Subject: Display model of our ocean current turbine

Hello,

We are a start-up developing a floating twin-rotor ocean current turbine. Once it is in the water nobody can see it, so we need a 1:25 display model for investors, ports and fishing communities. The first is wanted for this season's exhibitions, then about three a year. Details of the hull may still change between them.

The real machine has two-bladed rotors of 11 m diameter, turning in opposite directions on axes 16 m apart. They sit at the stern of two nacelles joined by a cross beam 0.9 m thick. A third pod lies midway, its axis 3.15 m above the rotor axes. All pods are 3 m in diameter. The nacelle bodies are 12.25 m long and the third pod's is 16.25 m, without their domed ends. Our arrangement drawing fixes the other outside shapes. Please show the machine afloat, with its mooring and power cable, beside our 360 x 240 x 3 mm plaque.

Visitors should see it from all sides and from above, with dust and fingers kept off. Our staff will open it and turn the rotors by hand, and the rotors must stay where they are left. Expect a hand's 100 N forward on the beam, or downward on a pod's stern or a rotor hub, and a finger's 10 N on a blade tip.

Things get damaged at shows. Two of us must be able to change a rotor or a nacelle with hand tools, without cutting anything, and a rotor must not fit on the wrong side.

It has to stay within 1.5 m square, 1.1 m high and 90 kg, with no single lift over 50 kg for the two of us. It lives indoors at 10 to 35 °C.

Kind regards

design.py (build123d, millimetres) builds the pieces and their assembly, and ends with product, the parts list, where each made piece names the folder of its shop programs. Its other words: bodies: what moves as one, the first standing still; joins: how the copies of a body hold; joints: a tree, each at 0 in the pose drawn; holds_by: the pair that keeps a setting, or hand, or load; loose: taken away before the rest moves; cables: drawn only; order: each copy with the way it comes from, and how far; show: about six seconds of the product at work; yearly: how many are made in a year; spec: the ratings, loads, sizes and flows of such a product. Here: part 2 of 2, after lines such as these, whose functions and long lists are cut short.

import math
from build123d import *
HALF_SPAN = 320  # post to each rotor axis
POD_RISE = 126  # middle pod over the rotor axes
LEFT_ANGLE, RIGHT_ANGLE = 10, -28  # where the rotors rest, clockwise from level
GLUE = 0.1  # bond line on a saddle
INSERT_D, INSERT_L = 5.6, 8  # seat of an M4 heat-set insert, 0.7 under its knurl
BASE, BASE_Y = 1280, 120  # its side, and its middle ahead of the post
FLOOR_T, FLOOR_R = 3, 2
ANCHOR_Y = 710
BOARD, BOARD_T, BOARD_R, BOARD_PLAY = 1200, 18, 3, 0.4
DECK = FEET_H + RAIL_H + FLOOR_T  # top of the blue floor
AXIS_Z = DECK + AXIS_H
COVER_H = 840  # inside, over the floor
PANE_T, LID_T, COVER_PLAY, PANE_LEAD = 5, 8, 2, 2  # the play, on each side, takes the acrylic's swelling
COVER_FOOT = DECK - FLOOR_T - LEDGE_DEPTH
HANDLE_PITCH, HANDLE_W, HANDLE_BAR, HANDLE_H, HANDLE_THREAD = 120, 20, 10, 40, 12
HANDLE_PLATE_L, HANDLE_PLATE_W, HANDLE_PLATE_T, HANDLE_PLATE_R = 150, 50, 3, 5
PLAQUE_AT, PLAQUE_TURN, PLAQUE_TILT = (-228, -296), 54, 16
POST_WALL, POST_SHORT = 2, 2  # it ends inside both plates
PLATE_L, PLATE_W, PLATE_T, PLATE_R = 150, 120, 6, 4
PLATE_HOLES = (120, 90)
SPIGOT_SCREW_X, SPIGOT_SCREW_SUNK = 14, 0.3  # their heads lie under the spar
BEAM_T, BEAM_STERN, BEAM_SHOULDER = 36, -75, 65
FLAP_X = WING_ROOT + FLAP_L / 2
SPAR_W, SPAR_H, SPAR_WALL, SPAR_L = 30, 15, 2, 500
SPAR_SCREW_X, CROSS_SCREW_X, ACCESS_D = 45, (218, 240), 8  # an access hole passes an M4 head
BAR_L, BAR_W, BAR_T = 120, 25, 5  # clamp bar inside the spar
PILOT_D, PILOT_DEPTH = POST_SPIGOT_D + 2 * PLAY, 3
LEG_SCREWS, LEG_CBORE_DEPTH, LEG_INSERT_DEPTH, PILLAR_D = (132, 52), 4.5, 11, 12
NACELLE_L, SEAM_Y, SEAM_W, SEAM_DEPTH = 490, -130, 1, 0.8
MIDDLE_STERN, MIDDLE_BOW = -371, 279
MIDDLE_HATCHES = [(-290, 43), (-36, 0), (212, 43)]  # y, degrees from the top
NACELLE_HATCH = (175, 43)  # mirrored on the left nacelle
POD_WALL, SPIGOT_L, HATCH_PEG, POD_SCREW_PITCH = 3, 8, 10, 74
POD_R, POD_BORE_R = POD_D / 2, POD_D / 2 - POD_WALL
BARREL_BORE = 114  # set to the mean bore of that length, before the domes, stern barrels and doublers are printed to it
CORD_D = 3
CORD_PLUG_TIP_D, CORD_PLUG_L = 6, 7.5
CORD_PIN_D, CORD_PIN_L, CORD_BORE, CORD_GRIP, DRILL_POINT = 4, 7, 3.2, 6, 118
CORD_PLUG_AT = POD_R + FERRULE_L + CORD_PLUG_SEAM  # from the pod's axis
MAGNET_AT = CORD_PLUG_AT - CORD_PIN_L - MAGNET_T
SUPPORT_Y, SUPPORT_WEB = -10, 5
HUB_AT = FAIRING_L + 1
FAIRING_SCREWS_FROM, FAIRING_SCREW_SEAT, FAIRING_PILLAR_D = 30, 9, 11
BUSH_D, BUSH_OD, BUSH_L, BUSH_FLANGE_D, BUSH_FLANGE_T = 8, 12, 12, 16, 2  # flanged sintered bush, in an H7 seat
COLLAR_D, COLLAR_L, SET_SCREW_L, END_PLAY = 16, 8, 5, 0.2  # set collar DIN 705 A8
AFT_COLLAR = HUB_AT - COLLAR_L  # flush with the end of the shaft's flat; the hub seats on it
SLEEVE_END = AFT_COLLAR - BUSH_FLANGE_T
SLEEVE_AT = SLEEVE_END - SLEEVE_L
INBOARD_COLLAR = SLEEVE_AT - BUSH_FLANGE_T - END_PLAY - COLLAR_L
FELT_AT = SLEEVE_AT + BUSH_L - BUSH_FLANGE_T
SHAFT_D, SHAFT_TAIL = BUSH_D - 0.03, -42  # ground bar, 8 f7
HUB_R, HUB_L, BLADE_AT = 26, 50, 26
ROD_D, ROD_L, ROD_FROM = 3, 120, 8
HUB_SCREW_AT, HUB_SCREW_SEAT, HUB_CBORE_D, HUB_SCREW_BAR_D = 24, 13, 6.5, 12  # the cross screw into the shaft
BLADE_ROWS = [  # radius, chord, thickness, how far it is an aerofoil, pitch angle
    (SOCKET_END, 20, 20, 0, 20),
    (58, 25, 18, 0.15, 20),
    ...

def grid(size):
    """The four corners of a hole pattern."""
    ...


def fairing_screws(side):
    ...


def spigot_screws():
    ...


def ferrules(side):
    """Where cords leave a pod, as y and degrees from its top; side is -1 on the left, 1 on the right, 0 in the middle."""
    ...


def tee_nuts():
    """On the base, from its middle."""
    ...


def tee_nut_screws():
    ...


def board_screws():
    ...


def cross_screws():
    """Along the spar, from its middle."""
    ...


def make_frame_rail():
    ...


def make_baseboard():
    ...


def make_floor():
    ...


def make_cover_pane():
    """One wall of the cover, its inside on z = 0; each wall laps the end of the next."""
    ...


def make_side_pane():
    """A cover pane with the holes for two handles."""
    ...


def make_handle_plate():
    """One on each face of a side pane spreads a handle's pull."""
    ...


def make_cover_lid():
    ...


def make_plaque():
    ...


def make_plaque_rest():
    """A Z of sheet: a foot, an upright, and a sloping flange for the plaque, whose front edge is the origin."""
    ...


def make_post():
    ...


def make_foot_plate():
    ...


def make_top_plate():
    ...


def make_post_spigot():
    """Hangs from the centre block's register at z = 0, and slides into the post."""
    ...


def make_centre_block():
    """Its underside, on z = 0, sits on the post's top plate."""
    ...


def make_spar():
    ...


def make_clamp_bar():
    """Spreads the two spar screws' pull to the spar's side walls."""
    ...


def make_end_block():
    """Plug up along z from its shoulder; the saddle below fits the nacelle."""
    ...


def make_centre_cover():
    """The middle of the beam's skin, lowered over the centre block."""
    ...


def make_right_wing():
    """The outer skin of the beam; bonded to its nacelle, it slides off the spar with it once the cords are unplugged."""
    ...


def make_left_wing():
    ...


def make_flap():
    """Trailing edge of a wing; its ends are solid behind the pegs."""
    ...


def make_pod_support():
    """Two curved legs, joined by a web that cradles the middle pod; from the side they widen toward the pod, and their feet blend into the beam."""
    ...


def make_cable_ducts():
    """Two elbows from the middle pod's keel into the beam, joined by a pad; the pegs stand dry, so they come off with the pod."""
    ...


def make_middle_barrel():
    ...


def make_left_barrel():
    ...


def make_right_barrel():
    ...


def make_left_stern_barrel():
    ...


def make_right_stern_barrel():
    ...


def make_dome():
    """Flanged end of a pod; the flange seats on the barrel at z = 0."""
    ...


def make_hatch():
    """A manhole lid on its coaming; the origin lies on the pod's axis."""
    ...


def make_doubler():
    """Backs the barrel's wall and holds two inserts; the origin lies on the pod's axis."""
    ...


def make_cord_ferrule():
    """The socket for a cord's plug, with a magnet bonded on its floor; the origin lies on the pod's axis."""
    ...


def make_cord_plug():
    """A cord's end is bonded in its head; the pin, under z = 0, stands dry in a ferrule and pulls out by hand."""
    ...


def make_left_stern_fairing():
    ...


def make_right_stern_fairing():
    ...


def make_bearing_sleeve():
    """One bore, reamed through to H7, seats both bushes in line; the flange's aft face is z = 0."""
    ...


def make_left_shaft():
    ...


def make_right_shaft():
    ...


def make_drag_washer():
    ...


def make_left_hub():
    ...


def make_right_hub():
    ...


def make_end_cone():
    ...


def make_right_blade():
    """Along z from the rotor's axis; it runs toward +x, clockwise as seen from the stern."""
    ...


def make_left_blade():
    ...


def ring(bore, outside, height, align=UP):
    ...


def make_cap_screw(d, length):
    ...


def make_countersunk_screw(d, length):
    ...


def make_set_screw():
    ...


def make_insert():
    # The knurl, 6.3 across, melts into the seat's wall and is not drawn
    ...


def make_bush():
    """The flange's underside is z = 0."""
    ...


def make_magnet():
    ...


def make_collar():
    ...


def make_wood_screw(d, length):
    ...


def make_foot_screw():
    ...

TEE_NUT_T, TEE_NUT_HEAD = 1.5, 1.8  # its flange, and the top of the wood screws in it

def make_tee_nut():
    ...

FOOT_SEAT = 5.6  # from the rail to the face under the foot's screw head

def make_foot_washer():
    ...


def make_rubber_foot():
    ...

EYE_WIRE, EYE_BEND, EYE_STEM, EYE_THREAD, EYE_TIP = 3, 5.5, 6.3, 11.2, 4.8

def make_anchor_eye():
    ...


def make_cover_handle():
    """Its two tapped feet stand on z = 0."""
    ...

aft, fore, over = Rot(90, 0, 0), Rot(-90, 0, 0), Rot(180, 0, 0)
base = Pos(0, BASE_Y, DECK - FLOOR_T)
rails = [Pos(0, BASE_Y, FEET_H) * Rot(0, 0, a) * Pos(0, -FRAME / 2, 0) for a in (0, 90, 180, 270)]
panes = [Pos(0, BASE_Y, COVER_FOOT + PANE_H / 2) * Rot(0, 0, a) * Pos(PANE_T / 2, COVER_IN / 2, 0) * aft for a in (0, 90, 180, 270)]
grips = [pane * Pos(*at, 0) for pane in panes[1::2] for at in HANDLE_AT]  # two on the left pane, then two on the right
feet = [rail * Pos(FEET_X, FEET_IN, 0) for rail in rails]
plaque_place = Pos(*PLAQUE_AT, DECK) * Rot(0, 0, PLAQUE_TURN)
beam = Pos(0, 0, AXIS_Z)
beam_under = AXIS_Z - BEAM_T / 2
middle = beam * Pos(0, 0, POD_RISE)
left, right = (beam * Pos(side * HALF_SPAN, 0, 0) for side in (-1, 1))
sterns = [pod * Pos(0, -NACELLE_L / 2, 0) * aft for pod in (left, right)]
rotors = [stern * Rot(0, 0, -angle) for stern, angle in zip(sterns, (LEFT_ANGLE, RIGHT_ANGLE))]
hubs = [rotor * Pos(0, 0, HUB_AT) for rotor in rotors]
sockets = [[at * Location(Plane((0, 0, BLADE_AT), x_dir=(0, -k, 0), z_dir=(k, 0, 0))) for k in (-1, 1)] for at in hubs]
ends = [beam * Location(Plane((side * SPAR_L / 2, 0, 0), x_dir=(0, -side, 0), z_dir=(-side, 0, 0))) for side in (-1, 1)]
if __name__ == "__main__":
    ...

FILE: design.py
    doublers = [left * Rot(0, 90, 0), right * Rot(0, -90, 0), middle * Pos(0, SUPPORT_Y, 0) * Rot(0, 180, 0)]
    collars = [rotor * Pos(0, 0, at) for rotor in rotors for at in (INBOARD_COLLAR, AFT_COLLAR)]
    cord_ends = [pod * Pos(0, y, 0) * Rot(0, angle, 0) for pod, side in ((left, -1), (right, 1), (middle, 0)) for y, angle in ferrules(side)]
    hatches = [pod * Pos(0, y, 0) * Rot(0, angle, 0) for pod, y, angle in
               ((left, NACELLE_HATCH[0], -NACELLE_HATCH[1]), (right, *NACELLE_HATCH), *((middle, *hatch) for hatch in MIDDLE_HATCHES))]
    pair = (-POD_SCREW_PITCH / 2, POD_SCREW_PITCH / 2)

    def copies(piece, places):
        return [place * piece for place in places]

    dome, insert = make_dome(), make_insert()
    assembly = Compound(children=[
        *copies(make_frame_rail(), rails),  # Frame rail
        base * make_baseboard(),  # Baseboard-1
        *copies(make_wood_screw(4, 35), [base * Pos(at) for at in board_screws()]),  # Board screw
        *copies(make_tee_nut(), [base * Pos(*at, -BOARD_T) * over for at in tee_nuts()]),  # Tee nut
        *copies(make_wood_screw(3, 16), [base * Pos(*at, -BOARD_T - TEE_NUT_HEAD) * over for at in tee_nut_screws()]),  # Tee nut screw
        *copies(make_rubber_foot(), feet),  # Rubber foot
        *copies(make_foot_washer(), feet),  # Foot washer
        *copies(make_foot_screw(), [foot * Pos(0, 0, -FOOT_SEAT) * over for foot in feet]),  # Foot screw
        base * make_floor(),  # Floor-1
        Pos(0, ANCHOR_Y, DECK - FLOOR_T) * make_anchor_eye(),  # Anchor eye-1
        plaque_place * make_plaque_rest(),  # Plaque rest-1
        plaque_place * Rot(PLAQUE_TILT, 0, 0) * make_plaque(),  # Plaque-1
        Pos(0, 0, DECK) * make_foot_plate(),  # Foot plate-1
        Pos(0, 0, DECK + POST_SHORT) * make_post(),  # Post-1
        Pos(0, 0, beam_under - PLATE_T) * make_top_plate(),  # Top plate-1
        *copies(make_countersunk_screw(6, 25), [Pos(*at, DECK + PLATE_T) for at in grid(PLATE_HOLES)]),  # Foot plate screw
        *copies(make_cap_screw(5, 16), [Pos(*at, beam_under - PLATE_T) * over for at in grid(PLATE_HOLES)]),  # Top plate screw
        Pos(0, 0, beam_under) * make_centre_block(),  # Centre block-1
        Pos(0, 0, beam_under + PILOT_DEPTH) * make_post_spigot(),  # Post spigot-1
        *copies(insert, [Pos(*at, beam_under + PILOT_DEPTH) for at in spigot_screws()]),  # Spigot insert
        *copies(make_countersunk_screw(4, 16), [Pos(*at, AXIS_Z - SPAR_H / 2 - SPIGOT_SCREW_SUNK) for at in spigot_screws()]),  # Spigot screw
        beam * make_spar(),  # Spar-1
        beam * Pos(0, 0, SPAR_WALL - SPAR_H / 2) * make_clamp_bar(),  # Clamp bar-1
        *copies(make_cap_screw(4, 16), [beam * Pos(k * SPAR_SCREW_X, 0, SPAR_WALL - SPAR_H / 2 + BAR_T) for k in (-1, 1)]),  # Spar screw
        *copies(make_end_block(), ends),  # End block
        *copies(make_cap_screw(4, 10), [beam * Pos(x, 0, -SPAR_H / 2) * over for x in cross_screws()]),  # Cross screw
        *copies(make_cap_screw(4, 20), [end * Pos(at, 0, 0) for end in ends for at in pair]),  # Nacelle screw
        beam * make_centre_cover(),  # Centre cover-1
        beam * make_left_wing(),  # Left wing-1
        beam * make_right_wing(),  # Right wing-1
        *copies(make_flap(), [beam * Pos(k * FLAP_X, BEAM_STERN, 0) for k in (-1, 1)]),  # Flap
        beam * make_pod_support(),  # Pod support-1
        *copies(insert, [beam * Pos(*at, BEAM_T / 2) * over for at in grid(LEG_SCREWS)]),  # Leg insert
        *copies(make_cap_screw(4, 40), [Pos(*at, beam_under + LEG_CBORE_DEPTH) * over for at in grid(LEG_SCREWS)]),  # Leg screw
        *copies(make_countersunk_screw(4, 16), [doublers[2] * Pos(0, at, POD_R + SUPPORT_WEB) for at in pair]),  # Keel screw
        beam * make_cable_ducts(),  # Cable ducts-1
        middle * make_middle_barrel(),  # Middle barrel-1
        left * make_left_barrel(),  # Left barrel-1
        right * make_right_barrel(),  # Right barrel-1
        sterns[0] * make_left_stern_barrel(),  # Left stern barrel-1
        sterns[1] * make_right_stern_barrel(),  # Right stern barrel-1
        *copies(make_doubler(), doublers),  # Doubler
        *copies(insert, [doubler * Pos(0, at, BARREL_BORE / 2 - GLUE) for doubler in doublers for at in pair]),  # Doubler insert
        *copies(insert, [stern * Pos(*at, -SPIGOT_L) for stern, side in zip(sterns, (-1, 1)) for at in fairing_screws(side)]),  # Bulkhead insert
        *copies(dome, [left * Pos(0, NACELLE_L / 2, 0) * fore, right * Pos(0, NACELLE_L / 2, 0) * fore, middle * Pos(0, MIDDLE_STERN, 0) * aft]),  # Blue dome
        middle * Pos(0, MIDDLE_BOW, 0) * fore * dome,  # Yellow dome-1
        *copies(make_hatch(), hatches),  # Hatch
        *copies(make_cord_ferrule(), cord_ends),  # Cord ferrule
        *copies(make_magnet(), [end * Pos(0, 0, MAGNET_AT) for end in cord_ends]),  # Cord magnet
        *copies(make_cord_plug(), [end * Pos(0, 0, CORD_PLUG_AT) for end in cord_ends]),  # Cord plug
        sterns[0] * make_left_stern_fairing(),  # Left stern fairing-1
        sterns[1] * make_right_stern_fairing(),  # Right stern fairing-1
        *copies(make_cap_screw(4, 25), [stern * Pos(*at, FAIRING_SCREW_SEAT) for stern, side in zip(sterns, (-1, 1)) for at in fairing_screws(side)]),  # Fairing screw
        *copies(make_bearing_sleeve(), [stern * Pos(0, 0, SLEEVE_END) for stern in sterns]),  # Bearing sleeve
        *copies(make_bush(), [stern * at for stern in sterns for at in (Pos(0, 0, SLEEVE_AT) * over, Pos(0, 0, SLEEVE_END))]),  # Bush
        *copies(make_drag_washer(), [stern * Pos(0, 0, FELT_AT) for stern in sterns]),  # Drag washer
        hubs[0] * make_left_shaft(),  # Left shaft-1
        hubs[1] * make_right_shaft(),  # Right shaft-1
        *copies(make_collar(), collars),  # Collar
        *copies(make_set_screw(), [collar * Pos(SHAFT_D / 2 + SET_SCREW_L, 0, COLLAR_L / 2) * Rot(0, 90, 0) for collar in collars]),  # Set screw
        hubs[0] * make_left_hub(),  # Left hub-1
        hubs[1] * make_right_hub(),  # Right hub-1
        *copies(make_cap_screw(3, 16), [at * Pos(0, -HUB_SCREW_SEAT, HUB_SCREW_AT) * aft for at in hubs]),  # Hub screw
        *copies(make_end_cone(), [at * Pos(0, 0, HUB_L) for at in hubs]),  # End cone
        *copies(ring(0, ROD_D, ROD_L), [socket * Pos(0, 0, ROD_FROM) for rotor in sockets for socket in rotor]),  # Blade rod
        *copies(make_left_blade(), sockets[0]),  # Left blade
        *copies(make_right_blade(), sockets[1]),  # Right blade
        *copies(make_cover_pane(), panes[::2]),  # Cover pane
        *copies(make_side_pane(), panes[1::2]),  # Side pane
        *copies(make_handle_plate(), [grip * Pos(0, 0, z) for z in (0, -PANE_T - HANDLE_PLATE_T) for grip in grips]),  # Handle plate
        *copies(make_cover_handle(), [grip * Pos(0, 0, -PANE_T - HANDLE_PLATE_T) * over for grip in grips]),  # Cover handle
        *copies(make_cap_screw(5, 20), [grip * Pos(k * HANDLE_PITCH / 2, 0, HANDLE_PLATE_T) for grip in grips for k in (-1, 1)]),  # Handle screw
        Pos(0, BASE_Y, DECK + COVER_H) * make_cover_lid(),  # Cover lid-1
    ])


# ---------------------------------------------------------------- product
YELLOW, BLUE = "#f7e617 paint", "#1f47a8 paint"
ABOVE, BELOW, AFT, FORE = [0, 0, 1], [0, 0, -1], [0, -1, 0], [0, 1, 0]
ROTOR_Y = -NACELLE_L / 2 - HUB_AT - BLADE_AT
SIDES = [(1, -1, "Left", LEFT_ANGLE), (2, 1, "Right", RIGHT_ANGLE)]  # copy number, side, name, rotor angle


def made(folder, material, finish):
    return {"folder": folder, "material": material, "finish": finish}


def named(piece, *numbers):
    return [f"{piece}-{n}" for n in numbers]


def of_side(piece, n, each):
    """The copies of a piece that belong to nacelle n, which has so many of them."""
    return named(piece, *range(each * (n - 1) + 1, each * n + 1))


def put(names, way=None, travel=30):
    names = [names] if isinstance(names, str) else names
    return {"put": names, "from": way, "travel": travel} if way else {"put": names}


def radial(angle):
    """The way out of a pod, so many degrees clockwise from its top."""
    return [math.sin(math.radians(angle)), 0, math.cos(math.radians(angle))]


def rotor_body(n, name):
    once = [f"{name} shaft-1", f"{name} hub-1", f"Hub screw-{n}", f"End cone-{n}"]
    twice = [copy for piece in ("Collar", "Set screw", "Blade rod") for copy in of_side(piece, n, 2)]
    return once + twice + named(f"{name} blade", 1, 2)


def cord_sockets(*sides):
    """The numbers of the ferrules on these pods, which their magnets and plugs share, each with its angle."""
    every = [(pod, angle) for pod in (-1, 1, 0) for _, angle in ferrules(pod)]
    return [(k, angle) for k, (pod, angle) in enumerate(every, 1) if pod in sides]


def nacelle_joins(n, side, name):
    tube, wing, boss = f"{name} barrel-1", f"{name} wing-1", f"{name} hub-1"
    return [
        *([copy, tube, "glue"] for copy in (f"{name} stern barrel-1", f"Doubler-{n}", f"Blue dome-{n}", f"Hatch-{n}", wing)),
        *([f"Cord ferrule-{k}", tube, "glue"] for k, _ in cord_sockets(side)),
        *([copy, f"Doubler-{n}", "press"] for copy in of_side("Doubler insert", n, 2)),  # melted in hot, not pressed
        *([copy, f"{name} stern barrel-1", "press"] for copy in of_side("Bulkhead insert", n, 3)),  # melted in hot, not pressed
        [f"Bearing sleeve-{n}", f"{name} stern fairing-1", "glue"],  # gap-filling epoxy, cured before the oily bushes go in
        *([copy, f"Bearing sleeve-{n}", "press"] for copy in of_side("Bush", n, 2)),  # the bushes are sold 0.03 oversize
        [f"Flap-{n}", wing, "glue"],
        *([copy, boss, "glue"] for copy in (f"End cone-{n}", *of_side("Blade rod", n, 2), *named(f"{name} blade", 1, 2))),
        *([rod, blade, "glue"] for rod, blade in zip(of_side("Blade rod", n, 2), named(f"{name} blade", 1, 2))),
    ]


def nacelle_steps(n, side, name, angle):
    """Builds one nacelle, its bearing unit and its rotor aside."""
    inboard, key = [-side, 0, 0], radial(angle + 90)
    (inner, outer), (inner_screw, outer_screw), (inner_bush, outer_bush) = (of_side(piece, n, 2) for piece in ("Collar", "Set screw", "Bush"))
    blades = [(rod, blade, radial(angle + turn)) for rod, blade, turn in zip(of_side("Blade rod", n, 2), named(f"{name} blade", 1, 2), (-90, 90))]
    return [
        {"group": f"{name} doubler", "steps": [put(f"Doubler-{n}"), put(of_side("Doubler insert", n, 2), inboard)]},
        {"group": f"{name} stern", "steps": [put(f"{name} stern barrel-1"), put(of_side("Bulkhead insert", n, 3), AFT)]},
        {"group": f"{name} spindle", "steps": [put(f"{name} shaft-1"), put(outer, AFT, 60), put(outer_screw, key)]},
        {"group": f"{name} bearing unit", "steps": [
            put(f"{name} stern fairing-1"), put(f"Bearing sleeve-{n}", AFT, 70),
            put(inner_bush, FORE), put(f"Drag washer-{n}", AFT, 60), put(outer_bush, AFT),
            put(f"@{name} spindle", AFT, 80), put(inner, FORE), put(inner_screw, key)]},
        # The bearing unit goes in last and dry, so that it comes out again with its three screws.
        {"group": f"{name} nacelle", "steps": [
            put(f"{name} barrel-1"), put(f"@{name} doubler", AFT, 200), put(f"End block-{n}", inboard), put(of_side("Nacelle screw", n, 2), inboard, 60),
            put(f"@{name} stern", AFT), put(f"Blue dome-{n}", FORE), put(f"Hatch-{n}", radial(side * NACELLE_HATCH[1])),
            *(put(f"@socket {k}", radial(lean)) for k, lean in cord_sockets(side)),
            put(f"@{name} bearing unit", AFT, 60), put(of_side("Fairing screw", n, 3), AFT, 60)]},
        {"group": f"{name} rotor", "steps": [put(f"{name} hub-1"), put(f"End cone-{n}", AFT),
                                             *(step for rod, blade, way in blades for step in (put(rod, way, 60), put(blade, way, 100)))]},
    ]


def cord_end(side, k):
    """Two places on a cord, each with its way: the bottom and the mouth of the plug in a pod's k-th ferrule."""
    y, angle = ferrules(side)[k]
    axis, way = Vector(side * HALF_SPAN, y, AXIS_Z + (0 if side else POD_RISE)), Vector(radial(angle))
    return [(axis + way * (CORD_PLUG_AT + reach), way) for reach in (CORD_PLUG_L - CORD_GRIP, CORD_PLUG_L)]


def cord(finish, points, start=(), end=()):
    """A cord through points; start and end are the plugs that it is bonded in."""
    path = [*start, *((Vector(at), None) for at in points), *((at, -way) for at, way in reversed(end))]
    through = []
    for k, (at, way) in enumerate(path):
        if way is None:
            way = path[min(k + 1, len(path) - 1)][0] - path[max(k - 1, 0)][0]
        through.append(["frame", [round(v, 2) for v in at], [round(v, 3) for v in way.normalized()]])
    return {"d": CORD_D, "finish": finish, "through": through}


ANCHOR = (0, ANCHOR_Y, DECK - FLOOR_T + EYE_STEM + EYE_BEND)
KNOT = (0, 347, AXIS_Z - 270)  # where the bridle's legs meet the mooring line
BRIDLE = [(262, 150, AXIS_Z - 92), (212, 180, AXIS_Z - 126), (150, 215, AXIS_Z - 157), (75, 270, AXIS_Z - 202), KNOT]
POWER_LOOP = [(-20, -260, AXIS_Z + 16), (-60, -225, AXIS_Z - 22), (-165, -140, AXIS_Z - 68), (-255, -62, AXIS_Z - 78)]
POWER_LEAD = [(-262, -15, AXIS_Z - 86), (-205, 50, AXIS_Z - 112), (-160, 134, AXIS_Z - 135), (-85, 261, AXIS_Z - 227), (-45, 420, AXIS_Z - 350), ANCHOR]
BLADE_TIP = list(Vector(HALF_SPAN, ROTOR_Y, AXIS_Z) + Vector(radial(RIGHT_ANGLE + 90)) * BLADE_ROWS[-2][0])
SOCKETS = cord_sockets(-1, 1, 0)
COVER = ["Cover pane-1", "Side pane-1", "Cover pane-2", "Side pane-2", "Cover lid-1"]  # the panes in their order round the base
HANDLES = [*named("Cover handle", 1, 2, 3, 4), *named("Handle plate", *range(1, 9)), *named("Handle screw", *range(1, 9))]
INSERT = {"bought": "brass heat-set insert M4 x 8, knurl 6.3, for a 5.6 hole", "material": "brass", "finish": "brass", "grams": 1.1,
          "threads": [{"male": False, "d": 4, "pitch": 0.7, "from": [0, 0, 0], "to": [0, 0, -INSERT_L]}]}

product = {
    "name": "Display model, 1:25, of a floating twin-rotor ocean current turbine",
    "yearly": 3,
    "pieces": {
        "Frame rail": made("frame_rail", "pine", "white paint"),
        "Baseboard": made("baseboard", "plywood", "plywood"),
        "Floor": made("floor", "acrylic", "#5563b8 plastic"),
        "Cover pane": made("cover_pane", "acrylic", "clear"),
        "Side pane": made("side_pane", "acrylic", "clear"),
        "Handle plate": made("handle_plate", "aluminium 5052-H32", "aluminium"),
        "Cover lid": made("cover_lid", "acrylic", "clear"),
        "Plaque": made("plaque", "acrylic", "#8f5527 plastic"),
        "Plaque rest": made("plaque_rest", "aluminium 5052-H32", "aluminium"),
        "Foot plate": made("foot_plate", "stainless steel 304", "polished stainless steel"),
        "Post": made("post", "stainless steel 304", "polished stainless steel"),
        "Top plate": made("top_plate", "stainless steel 304", "polished stainless steel"),
        "Centre block": made("centre_block", "aluminium 6061-T6", BLUE),
        "Post spigot": made("post_spigot", "PA12", "white plastic"),
        "Spar": made("spar", "aluminium 6061-T6", "aluminium"),
        "Clamp bar": made("clamp_bar", "aluminium 6061-T6", "aluminium"),
        "End block": made("end_block", "aluminium 6061-T6", "aluminium"),
        "Centre cover": made("centre_cover", "PA12", BLUE),
        "Left wing": made("left_wing", "PA12", BLUE),
        "Right wing": made("right_wing", "PA12", BLUE),
        "Flap": made("flap", "PA12", BLUE),
        "Pod support": made("pod_support", "PA12", BLUE),
        "Cable ducts": made("cable_ducts", "resin", YELLOW),
        "Middle barrel": made("middle_barrel", "ABS", YELLOW),
        "Left barrel": made("left_barrel", "ABS", YELLOW),
        "Right barrel": made("right_barrel", "ABS", YELLOW),
        "Left stern barrel": made("left_stern_barrel", "PA12", YELLOW),
        "Right stern barrel": made("right_stern_barrel", "PA12", YELLOW),
        "Doubler": made("doubler", "PA12", "white plastic"),
        "Blue dome": made("dome", "resin", BLUE),
        "Yellow dome": made("dome", "resin", YELLOW),
        "Hatch": made("hatch", "resin", BLUE),
        "Cord ferrule": made("cord_ferrule", "PA12", YELLOW),
        "Cord plug": made("cord_plug", "stainless steel 430", YELLOW),  # a ferritic grade, which the magnet holds
        "Left stern fairing": made("left_stern_fairing", "PA12", YELLOW),
        "Right stern fairing": made("right_stern_fairing", "PA12", YELLOW),
        "Bearing sleeve": made("bearing_sleeve", "aluminium 6061-T6", "aluminium"),
        "Left shaft": made("left_shaft", "stainless steel 303", "stainless steel"),
        "Right shaft": made("right_shaft", "stainless steel 303", "stainless steel"),
        "Drag washer": made("drag_washer", "felt", "grey felt"),  # wool felt of 0.36 g/cm3
        "Left hub": made("left_hub", "resin", YELLOW),
        "Right hub": made("right_hub", "resin", YELLOW),
        "End cone": made("end_cone", "resin", YELLOW),
        "Left blade": made("left_blade", "resin", "white paint"),  # both hands in a tough grade of resin
        "Right blade": made("right_blade", "resin", "white paint"),
        "Blade rod": {"bought": "pultruded carbon rod 3 x 120", "material": "carbon fibre", "finish": "black plastic", "grams": 1.3},
        "Bush": {"bought": "flanged sintered bush 8 x 12 x 12, flange 16 x 2", "material": "sintered bronze SINT-A50, oil-soaked",
                 "finish": "bronze, brass-coloured", "grams": 6.1},
        "Collar": {"bought": "set collar DIN 705 A8, 8 x 16 x 8, tapped M4", "material": "mild steel", "finish": "zinc steel", "grams": 9,
                   "threads": [{"male": False, "d": 4, "pitch": 0.7, "from": [BUSH_D / 2, 0, COLLAR_L / 2], "to": [COLLAR_D / 2, 0, COLLAR_L / 2]}]},
        "Cord magnet": {"bought": "MAGNET 4x3"},  # neodymium; it holds a plug with about 3 N
        "Set screw": {"bought": "ISO4026 M4x5"},  # flat point, set with a medium threadlocker
        "Hub screw": {"bought": "ISO4762 M3x16", "finish": "stainless steel"},  # finger-tight on the resin, with a medium threadlocker
        "Fairing screw": {"bought": "ISO4762 M4x25"},
        "Spigot screw": {"bought": "ISO10642 M4x16"},
        "Spar screw": {"bought": "ISO4762 M4x16"},
        "Cross screw": {"bought": "ISO4762 M4x10"},
        "Nacelle screw": {"bought": "ISO4762 M4x20"},
        "Leg screw": {"bought": "ISO4762 M4x40"},
        "Top plate screw": {"bought": "ISO4762 M5x16", "finish": "stainless steel"},
        "Keel screw": {"bought": "ISO10642 M4x16"},
        "Foot plate screw": {"bought": "ISO10642 M6x25", "finish": "stainless steel"},
        "Handle screw": {"bought": "ISO4762 M5x20", "finish": "stainless steel"},  # with a nylon patch, since liquid threadlocker cracks acrylic
        "Cover handle": {"bought": "aluminium bow handle, pitch 120, 20 wide, 40 high, tapped M5", "material": "aluminium 6061-T6",
                         "finish": "aluminium", "grams": 100,
                         "threads": [{"male": False, "d": 5, "pitch": 0.8, "from": [k * HANDLE_PITCH / 2, 0, 0],
                                      "to": [k * HANDLE_PITCH / 2, 0, HANDLE_THREAD]} for k in (-1, 1)]},
        "Board screw": {"bought": "WOOD 4x35"},
        "Tee nut screw": {"bought": "WOOD 3x16"},
        "Foot screw": {"bought": "TAPPING 5.5x25"},
        **{name: INSERT for name in ("Bulkhead insert", "Doubler insert", "Leg insert", "Spigot insert")},
        "Tee nut": {"bought": "screw-on tee nut M6 x 10, flange 25, steel", "material": "mild steel", "finish": "zinc steel", "grams": 6.7,
                    "threads": [{"male": False, "d": 6, "pitch": 1, "from": [0, 0, -8.5], "to": [0, 0, TEE_NUT_T]}]},
        "Rubber foot": {"bought": "rubber foot 38 x 20, screw hole M6, 36 kg", "material": "rubber", "finish": "black rubber", "grams": 21.7},
        "Foot washer": {"bought": "rubber foot 38 x 20, screw hole M6, 36 kg", "material": "zinc steel", "finish": "zinc steel", "grams": 1.1},
        "Anchor eye": {"bought": "screw eye 3 x 16, eye 8, wood thread, zinc plated steel", "material": "zinc steel", "finish": "zinc steel", "grams": 2.7,
                       "threads": [{"male": True, "d": 3, "pitch": -1.35, "from": [0, 0, -EYE_THREAD], "to": [0, 0, 0]}]},
    },
    "bodies": {"frame": ["Baseboard-1"], **{f"{name.lower()} rotor": rotor_body(n, name) for n, _, name, _ in SIDES}, "cover": COVER + HANDLES},
    "joins": [
        *([rail, "Baseboard-1", "glue"] for rail in named("Frame rail", 1, 2, 3, 4)),
        ["Floor-1", "Baseboard-1", "glue"],  # elastic transfer tape, not liquid glue
        ["Plaque-1", "Plaque rest-1", "glue"], ["Plaque rest-1", "Floor-1", "rests"],
        ["Post-1", "Foot plate-1", "weld"], ["Post-1", "Top plate-1", "weld"],  # TIG, from below
        # The cover is annealed, then bonded with a two-part acrylic cement.
        *([pane, other, "glue"] for k, pane in enumerate(COVER[:4]) for other in (COVER[(k + 1) % 4], "Cover lid-1")),
        *([copy, "Post spigot-1", "press"] for copy in named("Spigot insert", 1, 2)),  # melted in hot, not pressed
        *([copy, "Pod support-1", "press"] for copy in named("Leg insert", 1, 2, 3, 4)),  # melted in hot, not pressed
        *([copy, "Doubler-3", "press"] for copy in named("Doubler insert", 5, 6)),  # melted in hot, not pressed
        *([copy, "Middle barrel-1", "glue"] for copy in
          ("Doubler-3", "Blue dome-3", "Yellow dome-1", *named("Hatch", 3, 4, 5), "Cord ferrule-5", "Cable ducts-1")),
        *(join for n, side, name, _ in SIDES for join in nacelle_joins(n, side, name)),
        *([f"Cord magnet-{k}", f"Cord ferrule-{k}", "glue"] for k, _ in SOCKETS),
        *([f"Cord plug-{k}", f"Cord magnet-{k}", "magnet"] for k, _ in SOCKETS),
    ],
    "joints": [
        # The rotors are turned by hand; felt and bushes drag with about 0.009 N m and keep them where they are left.
        *({"name": f"{name.lower()} rotor", "type": "hinge", "on": "frame", "moves": f"{name.lower()} rotor",
           "at": [side * HALF_SPAN, ROTOR_Y, AXIS_Z], "axis": FORE, "holds_by": [f"Drag washer-{n}", f"{name} shaft-1"]} for n, side, name, _ in SIDES),
        # The cover stands in the frame's rebate by its weight; two people lift it off by its four handles.
        {"name": "cover", "type": "slide", "on": "frame", "moves": "cover", "at": [0, BASE_Y, COVER_FOOT], "axis": ABOVE,
         "range": [0, COVER_H], "loose": True},
    ],
    # There is no supply and no wiring: black cord stands for the mooring, yellow cord for the power cable.
    # The cords are braided polyester and go on after the body. Each end at a pod is bonded in a plug, which is pulled before a pod comes off.
    # The other ends are tied to each other and to the anchor eye, and the knots are not drawn
    "cables": [
        *(cord("black fabric", [(side * x, y, z) for x, y, z in BRIDLE], cord_end(side, 0)) for side in (-1, 1)),
        cord("black fabric", [KNOT, ANCHOR]),
        cord("yellow fabric", POWER_LOOP, cord_end(0, 0), cord_end(-1, 1)),
        cord("yellow fabric", POWER_LEAD, cord_end(-1, 2)),
    ],
    "order": [
        put("Baseboard-1"),
        *(put(rail, BELOW, 50) for rail in named("Frame rail", 1, 2, 3, 4)),
        put(named("Board screw", *range(1, len(board_screws()) + 1)), ABOVE, 40),
        put(named("Tee nut", 1, 2, 3, 4), BELOW),
        put(named("Tee nut screw", *range(1, len(tee_nut_screws()) + 1)), BELOW),
        *(put([f"Rubber foot-{n}", f"Foot washer-{n}"], BELOW) for n in (1, 2, 3, 4)),
        put(named("Foot screw", 1, 2, 3, 4), BELOW, 40),
        put("Floor-1", ABOVE),
        put("Anchor eye-1", ABOVE),
        {"group": "stand", "steps": [put("Post-1"), put("Foot plate-1", BELOW), put("Top plate-1", ABOVE)]},
        put("@stand", ABOVE),
        put(named("Foot plate screw", 1, 2, 3, 4), ABOVE, 40),
        *({"group": f"socket {k}", "steps": [put(f"Cord ferrule-{k}"), put(f"Cord magnet-{k}", radial(angle))]} for k, angle in SOCKETS),
        *(step for row in SIDES for step in nacelle_steps(*row)),
        {"group": "keel doubler", "steps": [put("Doubler-3"), put(named("Doubler insert", 5, 6), BELOW)]},
        {"group": "support", "steps": [put("Pod support-1"), put(named("Leg insert", 1, 2, 3, 4), BELOW)]},
        {"group": "middle pod", "steps": [
            put("Middle barrel-1"), put("@keel doubler", FORE, 360), put("@support", BELOW, 60), put(named("Keel screw", 1, 2), BELOW, 70),
            put("Blue dome-3", AFT), put("Yellow dome-1", FORE), put("@socket 5", BELOW),
            *(put(f"Hatch-{n}", radial(angle)) for n, (_, angle) in enumerate(MIDDLE_HATCHES, 3))]},
        {"group": "spigot", "steps": [put("Post spigot-1"), put(named("Spigot insert", 1, 2), ABOVE)]},
        {"group": "body", "steps": [
            put("Centre block-1"), put("@spigot", BELOW), put(named("Spigot screw", 1, 2), ABOVE),
            put("Spar-1", ABOVE), put("Clamp bar-1", [1, 0, 0], 320), put(named("Spar screw", 1, 2), ABOVE),
            put("Centre cover-1", ABOVE, 40), put("@middle pod", ABOVE), put(named("Leg screw", 1, 2, 3, 4), BELOW, 50),
            *(step for n, side, name, _ in SIDES for step in (
                put(f"{name} wing-1", [side, 0, 0], 180), put(f"@{name} nacelle", [side, 0, 0], 70), put(of_side("Cross screw", n, 2), BELOW),
                put(f"Flap-{n}", AFT))),
            {"put": ["Cable ducts-1"], "path": [[0, -15, 0], [0, 0, -110]]}]},
        put("@body", ABOVE, 70),
        put(named("Top plate screw", 1, 2, 3, 4), BELOW),
        *(step for n, _, name, angle in SIDES for step in (put(f"@{name} rotor", AFT, 60), put(f"Hub screw-{n}", radial(angle + 180), 40))),
        *(put(f"Cord plug-{k}", radial(angle)) for k, angle in SOCKETS),
        {"group": "plaque", "steps": [put("Plaque rest-1"), put("Plaque-1", ABOVE)]},
        put("@plaque", ABOVE),
        {"group": "cover", "steps": [
            put("Cover lid-1"), *(put(pane, BELOW) for pane in COVER[:4]),
            *(step for n, side, _, _ in SIDES for step in (  # plates 1 to 4 lie inside the panes, 5 to 8 outside
                put(of_side("Handle plate", n + 2, 2), [side, 0, 0]), put(of_side("Cover handle", n, 2), [side, 0, 0]),
                put(of_side("Handle plate", n, 2), [-side, 0, 0]), put(of_side("Handle screw", n, 4), [-side, 0, 0], 40)))]},
        put("@cover", ABOVE, COVER_H),
    ],
    "show": [{"move": {"cover": COVER_H}, "seconds": 1}, {"move": {"left rotor": -720, "right rotor": 720}, "seconds": 5, "steady": True}],
    # The loads are a hand that pushes the beam, or leans on the stern of a pod or on a hub, and a finger on a blade's tip.
    "spec": {"grams": 79000, "loads": [{"on": "Centre block-1", "newtons": 100, "way": FORE},
                                       *({"on": copy, "newtons": 100, "way": BELOW} for copy in ("Right stern barrel-1", "Blue dome-3", "Left hub-1")),
                                       {"on": "Right blade-2", "newtons": 10, "way": FORE, "at": BLADE_TIP}]},
}
